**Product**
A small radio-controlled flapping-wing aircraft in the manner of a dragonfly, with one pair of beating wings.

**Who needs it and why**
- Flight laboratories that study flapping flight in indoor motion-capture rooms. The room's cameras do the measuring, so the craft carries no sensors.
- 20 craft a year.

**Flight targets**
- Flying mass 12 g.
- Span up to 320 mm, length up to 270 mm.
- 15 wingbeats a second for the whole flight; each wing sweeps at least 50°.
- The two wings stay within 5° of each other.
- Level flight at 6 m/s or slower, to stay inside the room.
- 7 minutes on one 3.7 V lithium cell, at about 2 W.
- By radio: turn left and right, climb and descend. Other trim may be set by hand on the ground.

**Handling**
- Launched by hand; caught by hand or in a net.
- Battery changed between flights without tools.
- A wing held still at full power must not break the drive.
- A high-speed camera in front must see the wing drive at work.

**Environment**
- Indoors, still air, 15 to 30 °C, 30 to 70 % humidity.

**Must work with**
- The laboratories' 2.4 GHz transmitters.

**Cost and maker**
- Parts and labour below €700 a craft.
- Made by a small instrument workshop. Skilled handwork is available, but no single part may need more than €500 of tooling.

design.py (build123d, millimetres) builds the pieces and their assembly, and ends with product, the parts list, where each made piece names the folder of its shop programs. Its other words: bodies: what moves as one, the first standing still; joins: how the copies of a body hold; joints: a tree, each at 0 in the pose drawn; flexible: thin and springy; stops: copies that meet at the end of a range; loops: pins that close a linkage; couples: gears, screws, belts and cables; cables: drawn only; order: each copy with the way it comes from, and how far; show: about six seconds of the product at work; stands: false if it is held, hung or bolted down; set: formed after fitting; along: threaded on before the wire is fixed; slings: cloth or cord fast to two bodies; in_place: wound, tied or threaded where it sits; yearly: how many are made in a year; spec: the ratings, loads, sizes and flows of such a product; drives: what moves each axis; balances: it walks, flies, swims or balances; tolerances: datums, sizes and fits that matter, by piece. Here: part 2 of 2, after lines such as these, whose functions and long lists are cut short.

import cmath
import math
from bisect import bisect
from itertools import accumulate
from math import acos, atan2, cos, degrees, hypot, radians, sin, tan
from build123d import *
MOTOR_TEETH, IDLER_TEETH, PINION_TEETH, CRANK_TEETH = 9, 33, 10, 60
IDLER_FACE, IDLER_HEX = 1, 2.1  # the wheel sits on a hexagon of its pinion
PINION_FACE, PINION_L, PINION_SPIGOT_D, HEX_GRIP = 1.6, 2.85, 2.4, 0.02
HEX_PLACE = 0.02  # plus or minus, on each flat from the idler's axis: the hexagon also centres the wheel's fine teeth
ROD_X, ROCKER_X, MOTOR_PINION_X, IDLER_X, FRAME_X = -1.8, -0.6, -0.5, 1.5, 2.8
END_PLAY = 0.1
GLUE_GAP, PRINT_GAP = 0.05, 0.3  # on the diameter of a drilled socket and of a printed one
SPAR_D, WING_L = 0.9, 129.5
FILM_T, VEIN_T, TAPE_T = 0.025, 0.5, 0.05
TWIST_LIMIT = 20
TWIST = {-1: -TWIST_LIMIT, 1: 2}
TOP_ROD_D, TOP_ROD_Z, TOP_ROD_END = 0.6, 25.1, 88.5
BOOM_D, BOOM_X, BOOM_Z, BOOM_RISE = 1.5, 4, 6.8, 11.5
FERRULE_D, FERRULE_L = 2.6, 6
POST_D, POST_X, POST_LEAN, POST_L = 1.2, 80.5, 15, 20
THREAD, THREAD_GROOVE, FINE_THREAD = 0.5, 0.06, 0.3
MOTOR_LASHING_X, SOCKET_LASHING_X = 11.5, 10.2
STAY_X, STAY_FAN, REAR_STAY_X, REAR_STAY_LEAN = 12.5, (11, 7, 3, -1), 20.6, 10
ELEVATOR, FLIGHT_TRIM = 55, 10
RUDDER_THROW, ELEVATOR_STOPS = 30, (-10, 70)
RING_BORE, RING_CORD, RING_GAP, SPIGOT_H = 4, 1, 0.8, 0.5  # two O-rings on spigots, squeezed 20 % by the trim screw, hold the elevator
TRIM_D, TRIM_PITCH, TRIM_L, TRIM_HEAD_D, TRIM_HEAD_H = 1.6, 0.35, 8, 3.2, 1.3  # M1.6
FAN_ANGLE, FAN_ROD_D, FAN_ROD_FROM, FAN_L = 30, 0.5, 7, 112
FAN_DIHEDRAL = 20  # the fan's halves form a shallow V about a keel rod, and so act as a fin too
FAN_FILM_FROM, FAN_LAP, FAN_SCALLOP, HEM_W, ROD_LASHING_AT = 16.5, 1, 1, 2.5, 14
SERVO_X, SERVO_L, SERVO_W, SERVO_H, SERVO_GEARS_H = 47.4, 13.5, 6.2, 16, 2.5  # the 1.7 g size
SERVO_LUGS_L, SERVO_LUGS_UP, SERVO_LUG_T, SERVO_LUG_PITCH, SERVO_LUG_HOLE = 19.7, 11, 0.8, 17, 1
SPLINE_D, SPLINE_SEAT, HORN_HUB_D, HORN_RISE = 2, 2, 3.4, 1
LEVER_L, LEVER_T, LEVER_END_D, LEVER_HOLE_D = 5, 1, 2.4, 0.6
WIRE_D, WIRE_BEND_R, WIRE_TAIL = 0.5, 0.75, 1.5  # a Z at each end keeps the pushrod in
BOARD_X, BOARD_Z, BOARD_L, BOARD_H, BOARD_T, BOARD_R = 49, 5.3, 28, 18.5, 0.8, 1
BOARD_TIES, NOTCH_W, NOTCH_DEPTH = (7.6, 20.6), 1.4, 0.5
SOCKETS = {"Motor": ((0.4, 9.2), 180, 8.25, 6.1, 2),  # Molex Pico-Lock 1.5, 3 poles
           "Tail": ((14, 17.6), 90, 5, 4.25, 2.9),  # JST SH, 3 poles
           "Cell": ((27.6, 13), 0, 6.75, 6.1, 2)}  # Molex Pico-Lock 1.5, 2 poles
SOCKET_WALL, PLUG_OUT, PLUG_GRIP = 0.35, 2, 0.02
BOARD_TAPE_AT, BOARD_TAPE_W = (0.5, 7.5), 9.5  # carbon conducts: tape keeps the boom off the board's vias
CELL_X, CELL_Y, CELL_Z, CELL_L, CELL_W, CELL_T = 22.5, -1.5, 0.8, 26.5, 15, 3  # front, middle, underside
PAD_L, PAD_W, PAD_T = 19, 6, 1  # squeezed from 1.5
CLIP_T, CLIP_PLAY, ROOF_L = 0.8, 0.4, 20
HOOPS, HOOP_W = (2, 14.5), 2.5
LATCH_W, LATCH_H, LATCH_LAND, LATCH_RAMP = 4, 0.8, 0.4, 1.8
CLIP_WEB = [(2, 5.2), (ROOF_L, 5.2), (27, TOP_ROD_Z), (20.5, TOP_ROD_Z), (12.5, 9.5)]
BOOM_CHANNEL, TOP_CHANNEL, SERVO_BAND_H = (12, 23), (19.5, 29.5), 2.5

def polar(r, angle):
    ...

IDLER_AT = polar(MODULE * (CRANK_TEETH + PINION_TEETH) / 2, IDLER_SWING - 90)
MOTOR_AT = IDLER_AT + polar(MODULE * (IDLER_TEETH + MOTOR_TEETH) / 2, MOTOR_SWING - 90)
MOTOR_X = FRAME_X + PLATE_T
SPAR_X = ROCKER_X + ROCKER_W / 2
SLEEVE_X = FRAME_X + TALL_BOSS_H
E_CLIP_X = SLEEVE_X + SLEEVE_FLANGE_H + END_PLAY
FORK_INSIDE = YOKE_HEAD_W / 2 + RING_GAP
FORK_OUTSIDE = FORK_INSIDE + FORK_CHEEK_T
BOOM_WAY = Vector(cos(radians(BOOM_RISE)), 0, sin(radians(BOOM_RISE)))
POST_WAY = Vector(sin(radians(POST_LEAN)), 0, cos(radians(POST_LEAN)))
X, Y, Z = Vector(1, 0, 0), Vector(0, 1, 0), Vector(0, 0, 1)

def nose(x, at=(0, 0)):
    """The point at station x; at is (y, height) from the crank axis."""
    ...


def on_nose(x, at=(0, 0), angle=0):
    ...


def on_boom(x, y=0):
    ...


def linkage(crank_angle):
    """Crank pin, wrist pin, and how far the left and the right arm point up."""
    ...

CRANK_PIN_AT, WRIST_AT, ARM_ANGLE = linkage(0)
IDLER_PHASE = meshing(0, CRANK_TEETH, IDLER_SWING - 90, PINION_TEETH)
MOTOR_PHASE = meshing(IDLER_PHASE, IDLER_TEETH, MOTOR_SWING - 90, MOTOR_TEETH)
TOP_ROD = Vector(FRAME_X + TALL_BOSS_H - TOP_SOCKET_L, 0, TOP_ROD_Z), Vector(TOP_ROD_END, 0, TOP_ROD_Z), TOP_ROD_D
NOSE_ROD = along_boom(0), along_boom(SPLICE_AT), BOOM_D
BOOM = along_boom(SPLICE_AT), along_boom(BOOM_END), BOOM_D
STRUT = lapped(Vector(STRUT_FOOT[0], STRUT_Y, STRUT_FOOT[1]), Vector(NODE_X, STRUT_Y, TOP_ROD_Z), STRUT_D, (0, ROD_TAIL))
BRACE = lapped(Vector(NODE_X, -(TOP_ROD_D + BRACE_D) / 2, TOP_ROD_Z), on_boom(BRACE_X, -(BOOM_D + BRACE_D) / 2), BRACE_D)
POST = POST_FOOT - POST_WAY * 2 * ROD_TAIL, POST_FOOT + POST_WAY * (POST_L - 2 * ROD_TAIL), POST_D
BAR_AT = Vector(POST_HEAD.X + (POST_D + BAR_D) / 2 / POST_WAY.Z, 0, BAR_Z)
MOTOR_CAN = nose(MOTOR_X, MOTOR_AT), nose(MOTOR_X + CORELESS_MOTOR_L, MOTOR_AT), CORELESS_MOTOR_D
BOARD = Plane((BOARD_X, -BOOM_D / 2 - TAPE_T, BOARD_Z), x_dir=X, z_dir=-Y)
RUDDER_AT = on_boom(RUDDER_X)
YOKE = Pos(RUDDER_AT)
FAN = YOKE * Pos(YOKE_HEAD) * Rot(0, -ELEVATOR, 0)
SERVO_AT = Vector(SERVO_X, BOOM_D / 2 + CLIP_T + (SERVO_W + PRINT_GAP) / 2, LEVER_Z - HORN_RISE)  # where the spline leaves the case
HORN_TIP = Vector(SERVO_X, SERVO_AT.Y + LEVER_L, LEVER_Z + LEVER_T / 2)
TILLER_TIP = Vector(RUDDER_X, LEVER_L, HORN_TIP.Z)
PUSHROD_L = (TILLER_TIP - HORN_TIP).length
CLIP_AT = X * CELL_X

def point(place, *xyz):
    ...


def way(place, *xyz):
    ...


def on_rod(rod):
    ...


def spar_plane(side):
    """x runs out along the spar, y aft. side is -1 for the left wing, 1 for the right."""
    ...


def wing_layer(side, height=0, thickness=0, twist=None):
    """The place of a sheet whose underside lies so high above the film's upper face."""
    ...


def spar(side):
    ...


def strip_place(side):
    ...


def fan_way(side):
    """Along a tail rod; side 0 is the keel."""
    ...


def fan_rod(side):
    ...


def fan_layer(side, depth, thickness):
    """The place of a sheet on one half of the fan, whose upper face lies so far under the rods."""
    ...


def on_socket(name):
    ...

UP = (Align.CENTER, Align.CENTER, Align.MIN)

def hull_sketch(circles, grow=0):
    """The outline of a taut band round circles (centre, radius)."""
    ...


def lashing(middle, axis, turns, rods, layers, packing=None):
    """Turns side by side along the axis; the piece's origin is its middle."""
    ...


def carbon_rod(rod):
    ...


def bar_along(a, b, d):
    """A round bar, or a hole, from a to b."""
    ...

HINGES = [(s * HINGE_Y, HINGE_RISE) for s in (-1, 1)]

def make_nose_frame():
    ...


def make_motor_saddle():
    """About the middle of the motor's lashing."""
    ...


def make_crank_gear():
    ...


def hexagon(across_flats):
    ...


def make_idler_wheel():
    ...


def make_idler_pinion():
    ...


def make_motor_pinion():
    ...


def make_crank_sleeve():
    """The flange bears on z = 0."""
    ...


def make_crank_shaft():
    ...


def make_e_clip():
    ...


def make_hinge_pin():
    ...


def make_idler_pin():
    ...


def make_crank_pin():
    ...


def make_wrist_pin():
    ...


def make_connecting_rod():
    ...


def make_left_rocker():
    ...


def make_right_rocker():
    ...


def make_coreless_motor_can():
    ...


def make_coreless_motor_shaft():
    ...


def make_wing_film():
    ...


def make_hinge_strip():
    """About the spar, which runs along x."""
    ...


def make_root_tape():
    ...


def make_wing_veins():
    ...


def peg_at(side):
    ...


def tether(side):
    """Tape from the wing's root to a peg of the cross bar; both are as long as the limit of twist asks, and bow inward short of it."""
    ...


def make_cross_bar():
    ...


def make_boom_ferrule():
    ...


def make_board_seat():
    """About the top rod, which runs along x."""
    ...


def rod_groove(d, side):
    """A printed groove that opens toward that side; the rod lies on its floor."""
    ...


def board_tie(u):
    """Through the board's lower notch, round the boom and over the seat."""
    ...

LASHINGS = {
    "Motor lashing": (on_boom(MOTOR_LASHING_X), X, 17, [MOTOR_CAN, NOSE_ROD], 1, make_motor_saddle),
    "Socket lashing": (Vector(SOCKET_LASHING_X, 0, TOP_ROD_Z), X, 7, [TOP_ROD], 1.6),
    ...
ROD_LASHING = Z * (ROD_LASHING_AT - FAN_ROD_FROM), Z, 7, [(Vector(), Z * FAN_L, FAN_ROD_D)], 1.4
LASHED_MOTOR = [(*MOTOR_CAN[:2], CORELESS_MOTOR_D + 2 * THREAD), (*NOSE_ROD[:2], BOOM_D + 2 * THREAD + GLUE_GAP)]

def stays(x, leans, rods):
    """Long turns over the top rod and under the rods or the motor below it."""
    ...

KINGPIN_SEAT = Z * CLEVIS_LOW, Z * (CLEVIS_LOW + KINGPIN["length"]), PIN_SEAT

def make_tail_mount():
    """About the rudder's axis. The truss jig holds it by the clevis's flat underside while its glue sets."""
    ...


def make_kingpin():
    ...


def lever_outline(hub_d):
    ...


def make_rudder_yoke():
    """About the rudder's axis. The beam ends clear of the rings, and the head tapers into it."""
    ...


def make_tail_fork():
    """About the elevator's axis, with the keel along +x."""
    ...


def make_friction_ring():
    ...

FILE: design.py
def make_trim_screw():
    with BuildPart() as screw:
        Cylinder(TRIM_HEAD_D / 2, TRIM_HEAD_H, align=UP)
        fillet(screw.edges().group_by(Axis.Z)[-1], TRIM_HEAD_H / 2)
        with Locations((0, 0, TRIM_HEAD_H)):
            Box(TRIM_HEAD_D, 0.45, 1, mode=Mode.SUBTRACT)
        with Locations((0, 0, -TRIM_L)):
            Cylinder(TRIM_D / 2, TRIM_L, align=UP)
    return screw.part


def make_trim_nut():
    with BuildPart() as nut:
        extrude(hexagon(TRIM_HEAD_D), TRIM_HEAD_H, dir=Z)
        Hole(TRIM_D / 2)
    return nut.part


def fan_half(band=0):
    """One half of the fan, out from the keel; with band, only so much of its trailing edge."""
    tip, keel = polar(FAN_L, FAN_ANGLE) + polar(FAN_LAP, FAN_ANGLE + 90), X * FAN_L
    middle = (tip + keel) / 2 - polar(FAN_SCALLOP, FAN_ANGLE / 2)
    root = polar(FAN_FILM_FROM, FAN_ANGLE) + polar(FAN_LAP, FAN_ANGLE + 90)
    with BuildSketch() as half:
        with BuildLine():
            ThreePointArc(keel, middle, tip)
            if band:
                inner = ThreePointArc(keel - X * band, middle - polar(band, FAN_ANGLE / 2), tip - polar(band, FAN_ANGLE))
                Line(keel, inner @ 0)
                Line(tip, inner @ 1)
            else:
                Polyline(tip, root, X * FAN_FILM_FROM, keel)
        make_face()
    return half.sketch


def make_tail_film():
    """One film, laid under the three rods and folded round the keel."""
    with BuildPart() as film:
        with BuildSketch(Plane(fan_layer(1, 0, FILM_T))):
            add(fan_half())
        extrude(amount=FILM_T)
        mirror(about=Plane.XZ)
        with BuildSketch(Plane.YZ.offset(FAN_FILM_FROM)):
            with BuildLine():
                arcs = [CenterArc((0, 0), FAN_ROD_D / 2 + t, -90 - FAN_DIHEDRAL, 2 * FAN_DIHEDRAL) for t in (0, FILM_T)]
                for end in (0, 1):
                    Line(arcs[0] @ end, arcs[1] @ end)
            make_face()
        extrude(amount=FAN_L - FAN_FILM_FROM, dir=X)
    return film.part


def make_tail_hem():
    with BuildPart() as hem:
        extrude(fan_half(HEM_W), FILM_T, dir=Z)
    return hem.part


SERVO_MIDDLE = (SERVO_W - SERVO_L) / 2


def make_servo_case():
    """The spline leaves the case at the origin, along +z."""
    with BuildPart() as case:
        with BuildSketch(Plane.XY.offset(-SERVO_H)):
            with Locations((SERVO_MIDDLE, 0)):
                RectangleRounded(SERVO_L, SERVO_W, 0.5)
        extrude(amount=SERVO_H - SERVO_GEARS_H)
        extrude(hull_sketch([(Vector(0, 0), SERVO_W / 2 - 0.2), (Vector(SERVO_MIDDLE - 1, 0), SERVO_W / 3)]), -SERVO_GEARS_H, dir=Z)
        with BuildSketch(Plane.XY.offset(SERVO_LUGS_UP - SERVO_H)):
            with Locations((SERVO_MIDDLE, 0)):
                RectangleRounded(SERVO_LUGS_L, SERVO_W - 1.2, 1)
                with GridLocations(SERVO_LUG_PITCH, 0, 2, 1):
                    Circle(SERVO_LUG_HOLE / 2, mode=Mode.SUBTRACT)
        extrude(amount=SERVO_LUG_T)
        Hole((SPLINE_D + GLUE_GAP) / 2, SPLINE_SEAT)
    return case.part


def make_servo_horn():
    """The output spline with the arm that is sold with it."""
    with BuildPart() as horn:
        with BuildSketch(Plane.XY.offset(HORN_RISE)):
            add(lever_outline(HORN_HUB_D))
            with Locations((0, LEVER_L)):
                Circle(LEVER_HOLE_D / 2, mode=Mode.SUBTRACT)
        extrude(amount=LEVER_T)
        add(bar_along(Z * END_PLAY, Z * HORN_RISE, HORN_HUB_D))
        add(bar_along(Z * (END_PLAY - SPLINE_SEAT), Z * END_PLAY, SPLINE_D))
    return horn.part


WIRE_STEP = LEVER_T / 2 + WIRE_BEND_R


def make_pushrod():
    """From the middle of the horn's hole along +x; it runs above both levers, and its tails lie under them."""
    tail = WIRE_TAIL + WIRE_BEND_R
    with BuildPart() as rod:
        with BuildLine(Plane.XZ) as path:
            FilletPolyline((-tail, -WIRE_STEP), (0, -WIRE_STEP), (0, WIRE_STEP), (PUSHROD_L, WIRE_STEP), (PUSHROD_L, -WIRE_STEP), (PUSHROD_L + tail, -WIRE_STEP),
                           radius=WIRE_BEND_R)
        with BuildSketch(Plane((-tail, 0, -WIRE_STEP), z_dir=X)):
            Circle(WIRE_D / 2)
        sweep(path=path.wire())
    return rod.part


# ---- Electrics
def board_outline():
    with BuildSketch() as outline:
        with Locations((BOARD_L / 2, BOARD_H / 2)):
            RectangleRounded(BOARD_L, BOARD_H, BOARD_R)
        with Locations(*[(u, v) for u in BOARD_TIES for v in (0, BOARD_H)]):
            Rectangle(NOTCH_W, 2 * NOTCH_DEPTH, mode=Mode.SUBTRACT)
    return outline.sketch


def make_receiver_board():
    with BuildPart() as board:
        extrude(board_outline(), BOARD_T, dir=Z)
    return board.part


def make_board_tape():
    with BuildPart() as tape:
        Box(BOARD_L - 2 * BOARD_TAPE_AT[0], BOARD_TAPE_W, TAPE_T, align=Align.MIN)
    return tape.part


def socket(name):
    """The mouth lies at x = 0 and faces +x; a key runs in its roof."""
    width, depth, height = SOCKETS[name][2:]
    with BuildPart() as part:
        Box(depth, width, height, align=(Align.MAX, Align.CENTER, Align.MIN))
        add(plug(name, 0), mode=Mode.SUBTRACT)
    return part.part


def plug(name, grip=PLUG_GRIP):
    width, depth, height = SOCKETS[name][2:]
    with BuildPart() as part:
        with Locations((PLUG_OUT, 0, SOCKET_WALL)):
            Box(PLUG_OUT + 0.7 * depth, width - 2 * SOCKET_WALL + grip, height - 2 * SOCKET_WALL, align=(Align.MAX, Align.CENTER, Align.MIN))
            Box(PLUG_OUT / 3, width, height - 2 * SOCKET_WALL, align=(Align.MAX, Align.CENTER, Align.MIN))
        with Locations((0, 0, height - SOCKET_WALL)):
            Box(0.7 * depth, width / 4, SOCKET_WALL, align=(Align.MAX, Align.CENTER, Align.MIN))
    return part.part


def make_cell():
    """From the middle of its front lower edge; the leads leave at +x."""
    with BuildPart() as cell:
        Box(CELL_L, CELL_W, CELL_T, align=(Align.MIN, Align.CENTER, Align.MIN))
        fillet(cell.edges().filter_by(Axis.X), 0.3 * CELL_T)
        fillet(cell.faces().sort_by(Axis.X)[0].edges(), 0.12 * CELL_T)
    return cell.part


def make_cell_pad():
    with BuildPart() as pad:
        Box(PAD_L, PAD_W, PAD_T, align=(Align.MIN, Align.CENTER, Align.MIN))
    return pad.part


def make_cell_clip():
    """A cage for the cell, hung by a web from two channels that are glued on the boom and the top rod; a band on the web takes the servo."""
    room_h, room_w, latch = CELL_T + PAD_T, CELL_W + 2 * CLIP_PLAY, CELL_L + CLIP_PLAY
    roof, web_y = CELL_Z + room_h, BOOM_D / 2 + CLIP_T
    with BuildPart() as clip:
        with BuildSketch(Plane.XZ.offset(-CELL_Y)):  # front wall, floor and latch
            low = CELL_Z - CLIP_T
            Polygon((-CLIP_T, low), (latch + LATCH_LAND + LATCH_RAMP, low), (latch + LATCH_LAND + LATCH_RAMP, CELL_Z), (latch + LATCH_LAND, CELL_Z + LATCH_H),
                    (latch, CELL_Z + LATCH_H), (latch, CELL_Z), (0, CELL_Z), (0, roof), (-CLIP_T, roof), align=None)
        extrude(amount=LATCH_W / 2, both=True)
        with Locations((-CLIP_T, web_y, roof)):
            Box(ROOF_L + CLIP_T, 2 * (web_y - CELL_Y), CLIP_T, align=(Align.MIN, Align.MAX, Align.MIN))
        for u in HOOPS:
            with BuildSketch(Plane.YZ.offset(u)):
                with Locations((CELL_Y, CELL_Z + room_h / 2)):
                    RectangleRounded(room_w + 2 * CLIP_T, room_h + 2 * CLIP_T, 2 * CLIP_T)
                    RectangleRounded(room_w, room_h, CLIP_T, mode=Mode.SUBTRACT)
            extrude(amount=HOOP_W)
        with BuildSketch(Plane.XZ.offset(-web_y)):
            Polygon(*CLIP_WEB, align=None)
        extrude(amount=CLIP_T)
        with BuildSketch(Plane(SERVO_AT - CLIP_AT + Vector(SERVO_MIDDLE, 0, SERVO_LUGS_UP - SERVO_H))):
            RectangleRounded(SERVO_L + PRINT_GAP + 2 * CLIP_T, SERVO_W + PRINT_GAP + 2 * CLIP_T, CLIP_T)
            Rectangle(SERVO_L + PRINT_GAP, SERVO_W + PRINT_GAP, mode=Mode.SUBTRACT)
        extrude(amount=-SERVO_BAND_H)
        for ends, d in (([on_boom(CELL_X + u) - CLIP_AT for u in BOOM_CHANNEL], BOOM_D), ([Vector(u, 0, TOP_ROD_Z) for u in TOP_CHANNEL], TOP_ROD_D)):
            section, length = Plane(ends[0], x_dir=Y, z_dir=ends[1] - ends[0]), (ends[1] - ends[0]).length
            with BuildSketch(section):
                with Locations((-d / 3, 0)):
                    Rectangle(d / 3 + web_y - END_PLAY, d + PRINT_GAP + 2 * CLIP_T, align=(Align.MIN, Align.CENTER))
                add(rod_groove(d, -1), mode=Mode.SUBTRACT)
            extrude(amount=length)
    return clip.part


if __name__ == "__main__":
    SIDES = (-1, 1)
    BACK = Rot(0, 180, 0)
    hinge_pin, ring, hem, seat = make_hinge_pin(), make_friction_ring(), make_tail_hem(), make_board_seat()
    strip, film, tape, veins, wing_spar = make_hinge_strip(), make_wing_film(), make_root_tape(), make_wing_veins(), carbon_rod(spar(1))
    tail_rod, rod_lashing = carbon_rod(fan_rod(0)), lashing(*ROD_LASHING)
    lashed = {name: Pos(sizes[0]) * lashing(*sizes) for name, sizes in LASHINGS.items()}
    rod_angle = degrees(atan2((WRIST_AT - CRANK_PIN_AT).Y, (WRIST_AT - CRANK_PIN_AT).X))
    assembly = Compound(children=[
        on_nose(FRAME_X) * make_nose_frame(),  # Nose frame-1
        on_nose(SLEEVE_X) * BACK * make_crank_sleeve(),  # Crank sleeve-1
        on_nose(0) * make_crank_shaft(),  # Crank shaft-1
        on_nose(E_CLIP_X) * make_e_clip(),  # E-clip-1
        on_nose(0) * make_crank_gear(),  # Crank gear-1
        on_nose(IDLER_X - PINION_FACE, IDLER_AT, IDLER_PHASE) * make_idler_pinion(),  # Idler pinion-1
        on_nose(IDLER_X, IDLER_AT, IDLER_PHASE) * make_idler_wheel(),  # Idler wheel-1
        on_nose(IDLER_X - PINION_FACE - END_PLAY, IDLER_AT) * make_idler_pin(),  # Idler pin-1
        on_nose(MOTOR_X, MOTOR_AT) * BACK * make_coreless_motor_can(),  # Motor can-1
        on_nose(MOTOR_X, MOTOR_AT) * BACK * make_coreless_motor_shaft(),  # Motor shaft-1
        Pos(on_boom(MOTOR_LASHING_X)) * make_motor_saddle(),  # Motor saddle-1
        on_nose(MOTOR_PINION_X, MOTOR_AT, MOTOR_PHASE) * make_motor_pinion(),  # Motor pinion-1
        on_nose(ROD_X, CRANK_PIN_AT, rod_angle) * make_connecting_rod(),  # Connecting rod-1
        on_nose(ROD_X - END_PLAY, CRANK_PIN_AT) * make_crank_pin(),  # Crank pin-1
        on_nose(ROD_X - END_PLAY, WRIST_AT) * make_wrist_pin(),  # Wrist pin-1
        on_nose(ROCKER_X, HINGES[0], ARM_ANGLE[-1]) * make_left_rocker(),  # Left rocker-1
        on_nose(ROCKER_X, HINGES[1], 180 - ARM_ANGLE[1]) * make_right_rocker(),  # Right rocker-1
        *[on_nose(ROCKER_X - END_PLAY, at) * hinge_pin for at in HINGES],  # Hinge pin
        *[on_rod(spar(s)) * wing_spar for s in SIDES],  # Spar
        *[strip_place(s) * strip for s in SIDES],  # Hinge strip
        *[wing_layer(s, -FILM_T, FILM_T) * film for s in SIDES],  # Wing film
        *[wing_layer(s, 0, TAPE_T) * tape for s in SIDES],  # Root tape
        *[wing_layer(s, -2 * FILM_T - VEIN_T, VEIN_T) * veins for s in SIDES],  # Wing veins
        Pos(peg_at(-1)) * tether(-1),  # Left tether-1
        Pos(peg_at(1)) * tether(1),  # Right tether-1
        on_rod(TOP_ROD) * carbon_rod(TOP_ROD),  # Top rod-1
        on_rod(NOSE_ROD) * carbon_rod(NOSE_ROD),  # Nose rod-1
        on_rod(BOOM) * carbon_rod(BOOM),  # Boom-1
        on_rod(BOOM) * make_boom_ferrule(),  # Boom ferrule-1
        on_rod(STRUT) * carbon_rod(STRUT),  # Strut-1
        on_rod(BRACE) * carbon_rod(BRACE),  # Brace-1
        on_rod(POST) * carbon_rod(POST),  # Post-1
        Pos(BAR_AT) * make_cross_bar(),  # Cross bar-1
        lashed["Motor lashing"],  # Motor lashing-1
        lashed["Socket lashing"],  # Socket lashing-1
        lashed["Top node lashing"],  # Top node lashing-1
        lashed["Boom node lashing"],  # Boom node lashing-1
        lashed["Post lashing"],  # Post lashing-1
        lashed["Top rod lashing"],  # Top rod lashing-1
        lashed["Bar lashing"],  # Bar lashing-1
        lashed["Mount lashing"],  # Mount lashing-1
        lashed["Yoke lashing"],  # Yoke lashing-1
        Pos(on_boom(BOARD_X + BOARD_TIES[0])) * board_tie(BOARD_TIES[0]),  # Front board tie-1
        Pos(on_boom(BOARD_X + BOARD_TIES[1])) * board_tie(BOARD_TIES[1]),  # Rear board tie-1
        Pos(STAY_X, 0, TOP_ROD_Z) * stays(STAY_X, STAY_FAN, LASHED_MOTOR),  # Motor stay-1
        Pos(REAR_STAY_X, 0, TOP_ROD_Z) * stays(REAR_STAY_X, [REAR_STAY_LEAN], [NOSE_ROD, BRACE]),  # Rear stay-1
        YOKE * make_tail_mount(),  # Tail mount-1
        YOKE * Pos(KINGPIN_SEAT[1]) * BACK * make_kingpin(),  # Kingpin-1
        Pos(SERVO_AT) * make_servo_case(),  # Servo case-1
        Pos(SERVO_AT) * make_servo_horn(),  # Servo horn-1
        Plane(HORN_TIP, x_dir=TILLER_TIP - HORN_TIP, z_dir=Z).location * make_pushrod(),  # Pushrod-1
        YOKE * make_rudder_yoke(),  # Rudder yoke-1
        *[FAN * Pos(0, s * (FORK_INSIDE - RING_GAP / 2), 0) * Rot(90, 0, 0) * ring for s in SIDES],  # Friction ring
        FAN * Pos(0, -FORK_OUTSIDE, 0) * Rot(90, 0, 0) * make_trim_screw(),  # Trim screw-1
        FAN * Pos(0, FORK_OUTSIDE, 0) * Rot(-90, 0, 0) * make_trim_nut(),  # Trim nut-1
        FAN * make_tail_fork(),  # Tail fork-1
        *[FAN * on_rod(fan_rod(s)) * tail_rod for s in (-1, 0, 1)],  # Tail rod
        *[FAN * on_rod(fan_rod(s)) * Pos(ROD_LASHING[0]) * rod_lashing for s in SIDES],  # Rod lashing
        FAN * make_tail_film(),  # Tail film-1
        *[FAN * fan_layer(s, FILM_T, FILM_T) * hem for s in SIDES],  # Tail hem
        *[Pos(BOARD_X + u, 0, TOP_ROD_Z) * seat for u in BOARD_TIES],  # Board seat
        BOARD.location * make_receiver_board(),  # Receiver board-1
        BOARD.location * Pos(*BOARD_TAPE_AT, -TAPE_T) * make_board_tape(),  # Board tape-1
        on_socket("Motor") * socket("Motor"),  # Motor socket-1
        on_socket("Motor") * plug("Motor"),  # Motor plug-1
        on_socket("Tail") * socket("Tail"),  # Tail socket-1
        on_socket("Tail") * plug("Tail"),  # Tail plug-1
        on_socket("Cell") * socket("Cell"),  # Cell socket-1
        on_socket("Cell") * plug("Cell"),  # Cell plug-1
        Pos(CLIP_AT) * make_cell_clip(),  # Cell clip-1
        Pos(CELL_X + ROOF_L - PAD_L, CELL_Y, CELL_Z + CELL_T) * make_cell_pad(),  # Cell pad-1
        Pos(CELL_X, CELL_Y, CELL_Z) * make_cell(),  # Cell-1
    ])


def made(folder, material, finish):
    return {"folder": folder, "material": material, "finish": finish}


def carbon(rod):
    return {"bought": f"pultruded carbon rod {rod[2]} x {(rod[1] - rod[0]).length:.0f}", "material": "carbon fibre", "finish": "black plastic",
            "grams": round(1.55e-3 * math.pi / 4 * rod[2] ** 2 * (rod[1] - rod[0]).length, 3)}


def thread(d, grams, colour="#d9c77c"):
    return {"bought": f"aramid thread {d} mm", "material": "aramid thread", "finish": f"{colour} fabric", "grams": grams}


def lead(d, colour, *through):
    return {"d": d, "finish": colour, "through": [[body, list(at), list(Vector(heading).normalized())] for body, at, heading in through]}


def plug_end(name, across):
    """Where a lead leaves its plug, and which way."""
    place = on_socket(name)
    return point(place, PLUG_OUT, across, SOCKETS[name][4] / 2), way(place, 1, 0, 0)


def motor_lead(colour, s):
    end, out = plug_end("Motor", s * 1.5)
    back, beside = MOTOR_CAN[1], FERRULE_D / 2 + 1.3 + 0.35 * s
    return lead(0.6, colour, ("frame", back + Vector(-0.4, 0.4 * s, 0.6), X), ("frame", Vector(back.X + 2.6, beside, back.Z + 4), (0.4, 0, 1)),
                ("frame", on_boom(24, beside) + Z * (1.8 + 0.4 * s), (1, 0, 0.6)), ("frame", on_boom(32, 0.3) + Z * (3.6 + 0.4 * s), (1, -0.5, 0)),
                ("frame", on_boom(38, -2.6) + Z * (1.4 + 0.4 * s), (1, -0.2, 0)), ("frame", end + out * 3, -out), ("frame", end, -out))


def cell_lead(colour, s):
    """From the plug in a loop of slack, and forward under the board to the cell."""
    end, out = plug_end("Cell", s * 0.75)
    top = Vector(POST_X + 10 - 2.5 * s, -3.4 - 0.6 * s, TOP_ROD_Z + 1.6 - 0.6 * s)
    tab = Vector(CELL_X + CELL_L, CELL_Y - 4.5 - 0.8 * s, CELL_Z + CELL_T / 2)
    return lead(0.9, colour, ("frame", end, out), ("frame", top + Vector(-4.5, 0.6 * s, -3.6), (0.4, 0, 1)), ("frame", top, X),
                ("frame", top + Vector(4.5, 0, -8), -Z), ("frame", Vector(BOARD_X + BOARD_L, tab.Y + 1, BOARD_Z + 2), (-1, 0, -0.5)),
                ("frame", tab + X * 8, -X), ("frame", tab, -X))


def servo_lead(colour, s):
    """Up the right of the truss, and over the top rod into the plug."""
    end, out = plug_end("Tail", s)
    start = SERVO_AT + Vector(SERVO_W / 2, 0.55 * s, 1.5 - SERVO_H)
    return lead(0.5, colour, ("frame", start, X), ("frame", Vector(end.X - 3, 3.4 + 0.4 * s, start.Z + 6), (0.6, 0, 1)),
                ("frame", Vector(end.X, 2.6, end.Z), Z), ("frame", Vector(end.X, (2.6 + end.Y) / 2, end.Z + 3), -Y), ("frame", end, -out))


def hinge(name, on, moves, at, axis=X, **more):
    return {"name": name, "type": "hinge", "on": on, "moves": moves, "at": list(at), "axis": list(axis), **more}


def stroke(side):
    """How far the wing goes down and up from where it stands."""
    turns = [ARM_ANGLE[side] - linkage(a)[2][side] for a in range(0, 360, 2)]
    return [math.floor(min(turns)), math.ceil(max(turns))]


def twisted(up):
    return {"left twist": up * TWIST_LIMIT - TWIST[-1], "right twist": up * TWIST_LIMIT - TWIST[1]}


def hexagon_flats(across_flats, z):
    return [{"at": list(polar(across_flats / 2, 30 + 60 * k) + Z * z), "place": HEX_PLACE} for k in range(6)]


def put(name, heading, travel):
    return {"put": name if isinstance(name, list) else [name], "from": list(Vector(heading).normalized()), "travel": travel}


def wound(*names):
    return [{"put": [name + "-1"], "in_place": "wound"} for name in names]


def wing_steps(side, k):
    up, aft, out = way(wing_layer(side), 0, 0, -side), way(wing_layer(side), 0, 1, 0), spar_plane(side).x_dir
    return [{"group": f"wing {k}", "steps": [{"put": [f"Spar-{k}"]}, put(f"Hinge strip-{k}", out, WING_L), put(f"Wing film-{k}", aft, 5),
                                             put(f"Wing veins-{k}", -up, 5), put(f"Root tape-{k}", up, 5)]},
            put(f"@wing {k}", out, 8)]


MOTOR = "coreless motor 6 x 15, shaft 0.8, 3.7 V, 50000 rpm, 2.5 ohm"
SERVO = "hobby servo 1.7 g with arm, 13.5 x 6.2 x 16, 2.8 to 4.2 V, 0.005 N m"

product = {
    "name": "Flapping-wing dragonfly robot",
    "yearly": 20,
    "pieces": {
        "Nose frame": made("nose_frame", "PA6-GF30", "black plastic"),
        "Crank sleeve": made("crank_sleeve", "brass C360", "brass"),
        "Crank shaft": made("crank_shaft", "free-cutting steel 11SMnPb30", "blackened steel"),
        "E-clip": {"bought": "DIN6799 1.5"},
        "Crank gear": made("crank_gear", "PA6", "white plastic"),
        "Idler pinion": made("idler_pinion", "acetal (POM)", "white plastic"),
        "Idler wheel": made("idler_wheel", "PA6", "white plastic"),
        "Idler pin": made("idler_pin", "stainless steel 303", "steel"),
        "Motor can": {"bought": MOTOR, "material": "steel, nickel plated", "finish": "nickel", "grams": 1.6},
        "Motor shaft": {"bought": MOTOR, "material": "stainless steel", "finish": "steel", "grams": 0.087},
        "Motor saddle": made("motor_saddle", "PA12", "black plastic"),
        "Motor pinion": made("motor_pinion", "acetal (POM)", "white plastic"),
        "Connecting rod": made("connecting_rod", "acetal (POM)", "black plastic"),
        "Crank pin": {**made("crank_pin", "cold-heading steel C10C", "blackened steel"), "set": True},
        "Wrist pin": {**made("wrist_pin", "cold-heading steel C10C", "blackened steel"), "set": True},
        "Left rocker": made("left_rocker", "PA6", "black plastic"),
        "Right rocker": made("right_rocker", "PA6", "black plastic"),
        "Hinge pin": made("hinge_pin", "stainless steel 303", "steel"),
        "Spar": carbon(spar(1)),
        "Hinge strip": {**made("hinge_strip", "PET", "clear"), "flexible": True},
        "Wing film": {**made("wing_film", "PET", "clear orange"), "flexible": True},
        "Root tape": {**made("root_tape", "PET", "clear"), "flexible": True},
        "Wing veins": {**made("wing_veins", "PET", "#d9603a plastic"), "flexible": True},
        # The tethers are trimmed to their neck and length by hand
        **{f"{side} tether": {"bought": "polyester tape 5 mm", "material": "PET", "finish": "#e8e6e0 plastic", "grams": 0.012, "flexible": True} for side in ("Left", "Right")},
        "Top rod": carbon(TOP_ROD),
        "Nose rod": carbon(NOSE_ROD),
        "Boom": carbon(BOOM),
        "Boom ferrule": made("boom_ferrule", "aluminium 6061-T6", "aluminium"),
        "Strut": carbon(STRUT),
        "Brace": carbon(BRACE),
        "Post": carbon(POST),
        "Cross bar": made("cross_bar", "PA12", "white plastic"),
        "Motor lashing": thread(THREAD, 0.13),
        "Socket lashing": thread(THREAD, 0.015, "#e6dfc0"),
        "Top node lashing": thread(THREAD, 0.03, "#e6dfc0"),
        "Boom node lashing": thread(THREAD, 0.025),
        "Post lashing": thread(THREAD, 0.015),
        "Top rod lashing": thread(THREAD, 0.015, "#e6dfc0"),
        "Bar lashing": thread(THREAD, 0.04),
        "Mount lashing": thread(THREAD, 0.03, "#e6dfc0"),
        "Yoke lashing": thread(THREAD, 0.06),
        "Rod lashing": thread(THREAD, 0.006),
        "Front board tie": thread(FINE_THREAD, 0.013, "#e6dfc0"),
        "Rear board tie": thread(FINE_THREAD, 0.013, "#e6dfc0"),
        "Motor stay": thread(FINE_THREAD, 0.025),
        "Rear stay": thread(FINE_THREAD, 0.006),
        "Tail mount": made("tail_mount", "PA12", "#e4d8a8 plastic"),
        "Kingpin": made("kingpin", "stainless steel 303", "steel"),
        "Servo case": {"bought": SERVO, "material": "plastic case, coreless motor", "finish": "#22262e plastic", "grams": 1.65},
        "Servo horn": {"bought": SERVO, "material": "PA6", "finish": "white plastic", "grams": 0.05},
        "Pushrod": made("pushrod", "stainless steel 304", "steel"),
        "Rudder yoke": made("rudder_yoke", "PA12", "#e4d8a8 plastic"),
        "Tail fork": made("tail_fork", "PA12", "white plastic"),
        "Friction ring": {"bought": "ORING 4x1"},
        "Trim screw": {"bought": "nylon pan head screw M1.6 x 8", "material": "PA6", "finish": "black plastic", "grams": 0.03,
                       "threads": [{"male": True, "d": TRIM_D, "pitch": TRIM_PITCH, "from": [0, 0, 0], "to": [0, 0, -TRIM_L]}]},
        "Trim nut": {"bought": "nylon nut M1.6", "material": "PA6", "finish": "black plastic", "grams": 0.01,
                     "threads": [{"male": False, "d": TRIM_D, "pitch": TRIM_PITCH, "from": [0, 0, 0], "to": [0, 0, TRIM_HEAD_H]}]},
        "Tail rod": carbon(fan_rod(0)),
        "Tail film": {**made("tail_film", "PET", "clear"), "flexible": True},
        "Tail hem": {**made("tail_hem", "PET", "clear"), "flexible": True},
        "Receiver board": made("receiver_board", "FR4", "green"),
        "Board seat": made("board_seat", "PA12", "white plastic"),
        "Board tape": {"bought": "polyimide tape 10 mm", "material": "polyimide", "finish": "#c8862a plastic", "grams": 0.02, "flexible": True},
        "Motor socket": {"bought": "socket Molex Pico-Lock 1.5, 3 poles, 3 A", "material": "PA6", "finish": "black plastic", "grams": 0.14},
        "Motor plug": {"bought": "plug Molex Pico-Lock 1.5, 3 poles, 3 A", "material": "PA6", "finish": "black plastic", "grams": 0.05},
        "Tail socket": {"bought": "socket JST SH, 3 poles, 1 A", "material": "PA6", "finish": "white plastic", "grams": 0.07},
        "Tail plug": {"bought": "plug JST SH, 3 poles, 1 A", "material": "PA6", "finish": "white plastic", "grams": 0.03},
        "Cell socket": {"bought": "socket Molex Pico-Lock 1.5, 2 poles, 3.5 A", "material": "PA6", "finish": "black plastic", "grams": 0.12},
        "Cell plug": {"bought": "plug Molex Pico-Lock 1.5, 2 poles, 3.5 A", "material": "PA6", "finish": "black plastic", "grams": 0.04},
        "Cell clip": made("cell_clip", "PA12", "white plastic"),
        "Cell pad": {"bought": "self-adhesive foam strip 6 x 1.5", "material": "foam", "finish": "white foam", "grams": 0.01},
        "Cell": {"bought": "lithium polymer pouch cell 301525, 3.7 V, 90 mAh, 20 C, with protection board and thermistor", "material": "foil pouch, lithium polymer",
                 "finish": "silver foil", "grams": 2.6},
    },
    "tolerances": {
        "Idler pinion": {"general": "ISO 2768-mK", "datums": [list(Z * PINION_FACE / 2)], "features": hexagon_flats(IDLER_HEX + HEX_GRIP, IDLER_FACE / 2 + PINION_FACE)},
        "Idler wheel": {"general": "ISO 2768-mK", "features": hexagon_flats(IDLER_HEX, IDLER_FACE / 2)},
    },
    "bodies": {
        "frame": ["Nose frame-1"],
        "rotor": ["Motor shaft-1", "Motor pinion-1"],
        "idler": ["Idler pinion-1", "Idler wheel-1"],
        "crank": ["Crank gear-1", "Crank shaft-1", "E-clip-1", "Crank pin-1"],
        "rod": ["Connecting rod-1"],
        "left wing": ["Left rocker-1", "Wrist pin-1", "Spar-1"],
        "right wing": ["Right rocker-1", "Spar-2"],
        "left membrane": ["Hinge strip-1", "Wing film-1", "Root tape-1", "Wing veins-1"],
        "right membrane": ["Hinge strip-2", "Wing film-2", "Root tape-2", "Wing veins-2"],
        "horn": ["Servo horn-1"],
        "pushrod": ["Pushrod-1"],
        "yoke": ["Rudder yoke-1", "Yoke lashing-1", "Friction ring-1", "Friction ring-2"],
        "fan": ["Trim screw-1", "Trim nut-1", "Tail fork-1", "Tail rod-1", "Tail rod-2", "Tail rod-3", "Rod lashing-1", "Rod lashing-2",
                "Tail film-1", "Tail hem-1", "Tail hem-2"],
    },

    "joins": [
        *[[a + "-1", b + "-1", "press"] for a, b in (
            ("Motor pinion", "Motor shaft"), ("Idler wheel", "Idler pinion"), ("Crank gear", "Crank shaft"), ("Crank pin", "Crank gear"),
            ("Wrist pin", "Left rocker"), ("Kingpin", "Tail mount"))],
        ["Crank pin-1", "Crank gear-1", "stake"], ["Wrist pin-1", "Left rocker-1", "stake"],
        *[[copy, "Nose frame-1", "press"] for copy in ("Idler pin-1", "Motor can-1", "Hinge pin-1", "Hinge pin-2")],
        *[[f"{name} plug-1", f"{name} socket-1", "press"] for name in SOCKETS],  # held by their contacts and catches
        ["E-clip-1", "Crank shaft-1", "snap"],
        ["Spar-1", "Left rocker-1", "glue"], ["Spar-2", "Right rocker-1", "glue"],
        *[[f"{a}-{k}", f"Wing film-{k}", "glue"] for a in ("Hinge strip", "Root tape", "Wing veins") for k in (1, 2)],
        *[[f"Hinge strip-{k}", f"{other}-{k}", "glue"] for other in ("Spar", "Wing veins") for k in (1, 2)],
        ["Left tether-1", "Root tape-1", "glue"], ["Right tether-1", "Root tape-2", "glue"],
        ["Left tether-1", "Cross bar-1", "linked"], ["Right tether-1", "Cross bar-1", "linked"],  # knotted on
        *[[a + "-1", b + "-1", "glue"] for a, b in (
            ("Crank sleeve", "Nose frame"), ("Top rod", "Nose frame"), ("Nose rod", "Nose frame"), ("Strut", "Nose frame"),
            ("Boom ferrule", "Nose rod"), ("Boom ferrule", "Boom"), ("Cell clip", "Top rod"), ("Cell clip", "Boom"), ("Board tape", "Receiver board"),
            ("Cell pad", "Cell clip"), ("Servo case", "Cell clip"), ("Tail mount", "Boom"), ("Motor saddle", "Nose rod"), ("Cross bar", "Post"))],
        *[[f"Tail rod-{k}", other, "glue"] for k in (1, 2, 3) for other in ("Tail fork-1", "Tail film-1")],
        *[[f"{a}-{k}", b, "glue"] for a, b in (("Tail hem", "Tail film-1"), ("Board seat", "Top rod-1")) for k in (1, 2)],
        # The lashings of motor and board stay dry and can be cut off; the others are also soaked with glue
        *[[name + "-1", tied + "-1", "tie"] for name, all_tied in {
            "Motor lashing": ("Motor can", "Nose rod"), "Socket lashing": ("Top rod",), "Top node lashing": ("Top rod", "Strut", "Brace"),
            "Boom node lashing": ("Boom", "Brace"), "Post lashing": ("Boom", "Post"), "Top rod lashing": ("Boom", "Top rod"),
            "Bar lashing": ("Cross bar",), "Mount lashing": ("Tail mount",), "Yoke lashing": ("Rudder yoke",), "Motor stay": ("Top rod", "Motor lashing"),
            "Rear stay": ("Top rod", "Nose rod"), "Front board tie": ("Receiver board", "Boom"),
            "Rear board tie": ("Receiver board", "Boom")}.items() for tied in all_tied],
        ["Front board tie-1", "Board seat-1", "tie"], ["Rear board tie-1", "Board seat-2", "tie"],
        ["Rod lashing-1", "Tail rod-1", "tie"], ["Rod lashing-2", "Tail rod-3", "tie"],
        *[[f"{name} socket-1", "Receiver board-1", "solder"] for name in SOCKETS],
        ["Cell-1", "Cell clip-1", "snap"],
    ],
    # The drive's pins, the slot and the crank shaft get a light PTFE grease for plastics as they go in; the spars' sockets stay clean for their glue.
    "joints": [
        hinge("crank", "frame", "crank", nose(0)),
        hinge("idler", "frame", "idler", nose(IDLER_X, IDLER_AT)),
        hinge("rotor", "frame", "rotor", MOTOR_CAN[0]),
        hinge("rod", "crank", "rod", nose(ROD_X, CRANK_PIN_AT)),
        hinge("left wing", "frame", "left wing", nose(SPAR_X, HINGES[0]), -X, range=stroke(-1)),
        hinge("right wing", "frame", "right wing", nose(SPAR_X, HINGES[1]), X, range=stroke(1)),
        *[hinge(f"{name} twist", f"{name} wing", f"{name} membrane", spar_plane(s).origin + spar_plane(s).x_dir * WING_L / 2, spar_plane(s).x_dir * -s,
                range=[-TWIST_LIMIT - TWIST[s], TWIST_LIMIT - TWIST[s]], flexes=f"Hinge strip-{k}", holds_by="load") for name, s, k in (("left", -1, 1), ("right", 1, 2))],
        hinge("servo", "frame", "horn", SERVO_AT, Z, range=[-RUDDER_THROW, RUDDER_THROW]),
        hinge("pushrod", "horn", "pushrod", HORN_TIP, Z),
        hinge("rudder", "frame", "yoke", RUDDER_AT, Z, range=[-RUDDER_THROW, RUDDER_THROW]),
        hinge("elevator", "yoke", "fan", FAN.position, -Y, range=[stop - ELEVATOR for stop in ELEVATOR_STOPS], holds_by=["Friction ring-1", "Tail fork-1"]),
    ],
    # The elevator is trimmed by hand, at the fork. Each ring presses 7 N at a radius of 2.5: together they hold 20 mN m or more, against 5 from a stalled fan.
    # The craft balances at x = 38, about 20 ahead of its neutral point; with the fan at FLIGHT_TRIM it flies level at 4.5 m/s, and the throttle makes it climb.
    "stops": [{"joint": "elevator", "at": stop - ELEVATOR, "between": ["Tail fork-1", "Rudder yoke-1"]} for stop in ELEVATOR_STOPS],
    "loops": [
        {"between": ["rod", "left wing"], "at": list(nose(ROD_X, WRIST_AT)), "axis": list(X)},
        {"between": ["right wing", "left wing"], "type": "slot", "at": list(nose(SPAR_X, WRIST_AT)), "axis": list(X),
         "along": list((nose(0, WRIST_AT) - nose(0, HINGES[1])).normalized())},
        {"between": ["pushrod", "yoke"], "at": list(TILLER_TIP), "axis": list(Z)},
    ],
    "couples": [
        {"follows": "idler", "drive": "crank", "ratio": -CRANK_TEETH / PINION_TEETH, "between": ["Idler pinion-1", "Crank gear-1"]},
        {"follows": "rotor", "drive": "idler", "ratio": -IDLER_TEETH / MOTOR_TEETH, "between": ["Motor pinion-1", "Idler wheel-1"]},
    ],
    "slings": [["Left tether-1", "frame", "left membrane"], ["Right tether-1", "frame", "right membrane"]],
    # The motor gives 0.32 mN m at its lasting 0.5 A, and 1 stalled; through 22:1 at 80 % that is 5.5 and 17 mN m.
    # The wings cruise at 15 beats a second on 5.2 mN m and 0.5 A, with the greased linkage, and the motor then loses 0.7 W; the controller stops at 18 beats.
    # Their inertia swings the crank's speed by a third each way within a turn; the torque peaks at 9 mN m, and the rod carries up to 6 N.
    # At full throw the rudder asks 0.7 mN m of the servo: 0.15 for the air, 0.3 for the kingpin's friction, 0.25 for the tail's weight.
    "drives": [
        {"joint": "crank", "by": ["Motor can-1", "Motor shaft-1"], "rated": 0.0055, "peak": 0.017, "speed": 6500},
        {"joint": "servo", "by": ["Servo case-1", "Servo horn-1"], "rated": 0.002, "peak": 0.005, "speed": 500},
    ],
    "balances": True,
    "stands": False,
    # Rails: VBAT, 3.3 to 4.2 V, from the cell (1.8 A at most) by the red and black leads and J1; +3V0, 20 mA, from U1 for the radio controller U2.
    # Motor: 0.5 A in flight and 1.5 A stalled, switched by Q1 with flyback diode D1, by the red and blue leads and J2.
    # Servo: on VBAT, 0.25 A stalled, with its pulse from U2, by three leads and J3.
    # The aerial is a ceramic chip on the board. There is no encoder or brake. U2 reads VBAT, and stops all drives on low voltage or lost signal;
    # pulling the cell's plug cuts every drive.
    "cables": [
        motor_lead("red plastic", 1), motor_lead("blue plastic", -1),
        cell_lead("red plastic", 1), cell_lead("black plastic", -1),
        servo_lead("white plastic", -1), servo_lead("red plastic", 0), servo_lead("black plastic", 1),
    ],
    "order": [
        {"put": ["Nose frame-1"]},
        put("Crank sleeve-1", X, 8),
        {"group": "motor", "steps": [{"put": ["Motor can-1", "Motor shaft-1"]}, put("Motor pinion-1", -X, 5)]},
        put("@motor", X, 10),
        {"group": "idler", "steps": [{"put": ["Idler pinion-1"]}, put("Idler wheel-1", X, 3)]},
        put("@idler", -X, 6), put("Idler pin-1", -X, 9),
        {"group": "linkage", "steps": [{"put": ["Left rocker-1"]}, put("Right rocker-1", Y, 10), put("Connecting rod-1", -X, 5), put("Wrist pin-1", -X, 7),
                                       put("Crank gear-1", X, 5), put("Crank pin-1", -X, 7), put("Crank shaft-1", -X, 14)]},
        put("@linkage", -X, 14), put(["Hinge pin-1", "Hinge pin-2"], -X, 10), put("E-clip-1", -Y, 4),
        # From here on the frame stands in the truss jig, which holds each rod until its node is lashed and glued
        put("Nose rod-1", BOOM_WAY, 6), put("Motor saddle-1", X, 14), *wound("Motor lashing"),
        put("Strut-1", STRUT[1] - STRUT[0], 6), put("Top rod-1", X, 7), *wound("Socket lashing"),
        put("Boom ferrule-1", BOOM_WAY, 5), put("Boom-1", BOOM_WAY, 5), *wound("Top rod lashing"),
        put("Brace-1", -Y, 5), *wound("Top node lashing", "Boom node lashing", "Motor stay", "Rear stay"),
        put("Post-1", Y, 5), *wound("Post lashing"), put("Cross bar-1", POST_WAY, 6), *wound("Bar lashing"),
        {"group": "clip", "steps": [{"put": ["Cell clip-1"]}, put("Cell pad-1", X, 32)]},
        put("@clip", Y, 14), put(["Servo case-1", "Servo horn-1"], Z, 18),
        {"group": "board", "steps": [{"put": ["Receiver board-1"]}, put([f"{name} socket-1" for name in SOCKETS], -Y, 5), put("Board tape-1", Y, 5),
                                     put(["Board seat-1", "Board seat-2"], Z, 4)]},
        put("@board", -Y, 8), *wound("Front board tie", "Rear board tie"),
        put("Tail mount-1", BOOM_WAY, 7), *wound("Mount lashing"),
        {"group": "yoke", "steps": [{"put": ["Rudder yoke-1"]}, *wound("Yoke lashing"), put("Friction ring-1", -Y, 4), put("Friction ring-2", Y, 4)]},
        # The pushrod is hooked into the horn, and the yoke onto its other Z, while the yoke is still free to be turned over
        put("@yoke", X, 6), {"put": ["Pushrod-1"], "in_place": "threaded"}, put("Kingpin-1", Z, 10),
        {"group": "fan", "steps": [{"put": ["Tail fork-1"]}, *[put(f"Tail rod-{s + 2}", way(FAN, fan_way(s)), 9) for s in (-1, 0, 1)],
                                   *[{"put": [f"Rod lashing-{k}"], "in_place": "wound"} for k in (1, 2)],
                                   *[put(name, way(FAN, -Z), 5) for name in ("Tail film-1", "Tail hem-1", "Tail hem-2")]]},
        put("@fan", way(FAN, X), 10), put("Trim screw-1", -Y, 10), put("Trim nut-1", Y, 4),
        *wing_steps(-1, 1), *wing_steps(1, 2),
        {"put": ["Left tether-1"], "in_place": "tied"}, {"put": ["Right tether-1"], "in_place": "tied"},
        put("Cell-1", X, 32),
        *[put(f"{name} plug-1", way(on_socket(name), 1, 0, 0), SOCKETS[name][3]) for name in SOCKETS],
    ],
    "show": [
        {"move": {"elevator": FLIGHT_TRIM - ELEVATOR, **twisted(1)}, "seconds": 1},
        *[{"move": {"crank": 180 * k, "servo": round(-RUDDER_THROW * sin(radians(30 * k))), **twisted((-1) ** k)}, "seconds": 0.4, "steady": True}
          for k in range(1, 13)],
    ],
    "spec": {"grams": 12, "volts": 3.7, "watts": 2, "run_hours": 0.12, "loads": [{"joint": "crank", "newton_metres": 0.017}]},
}
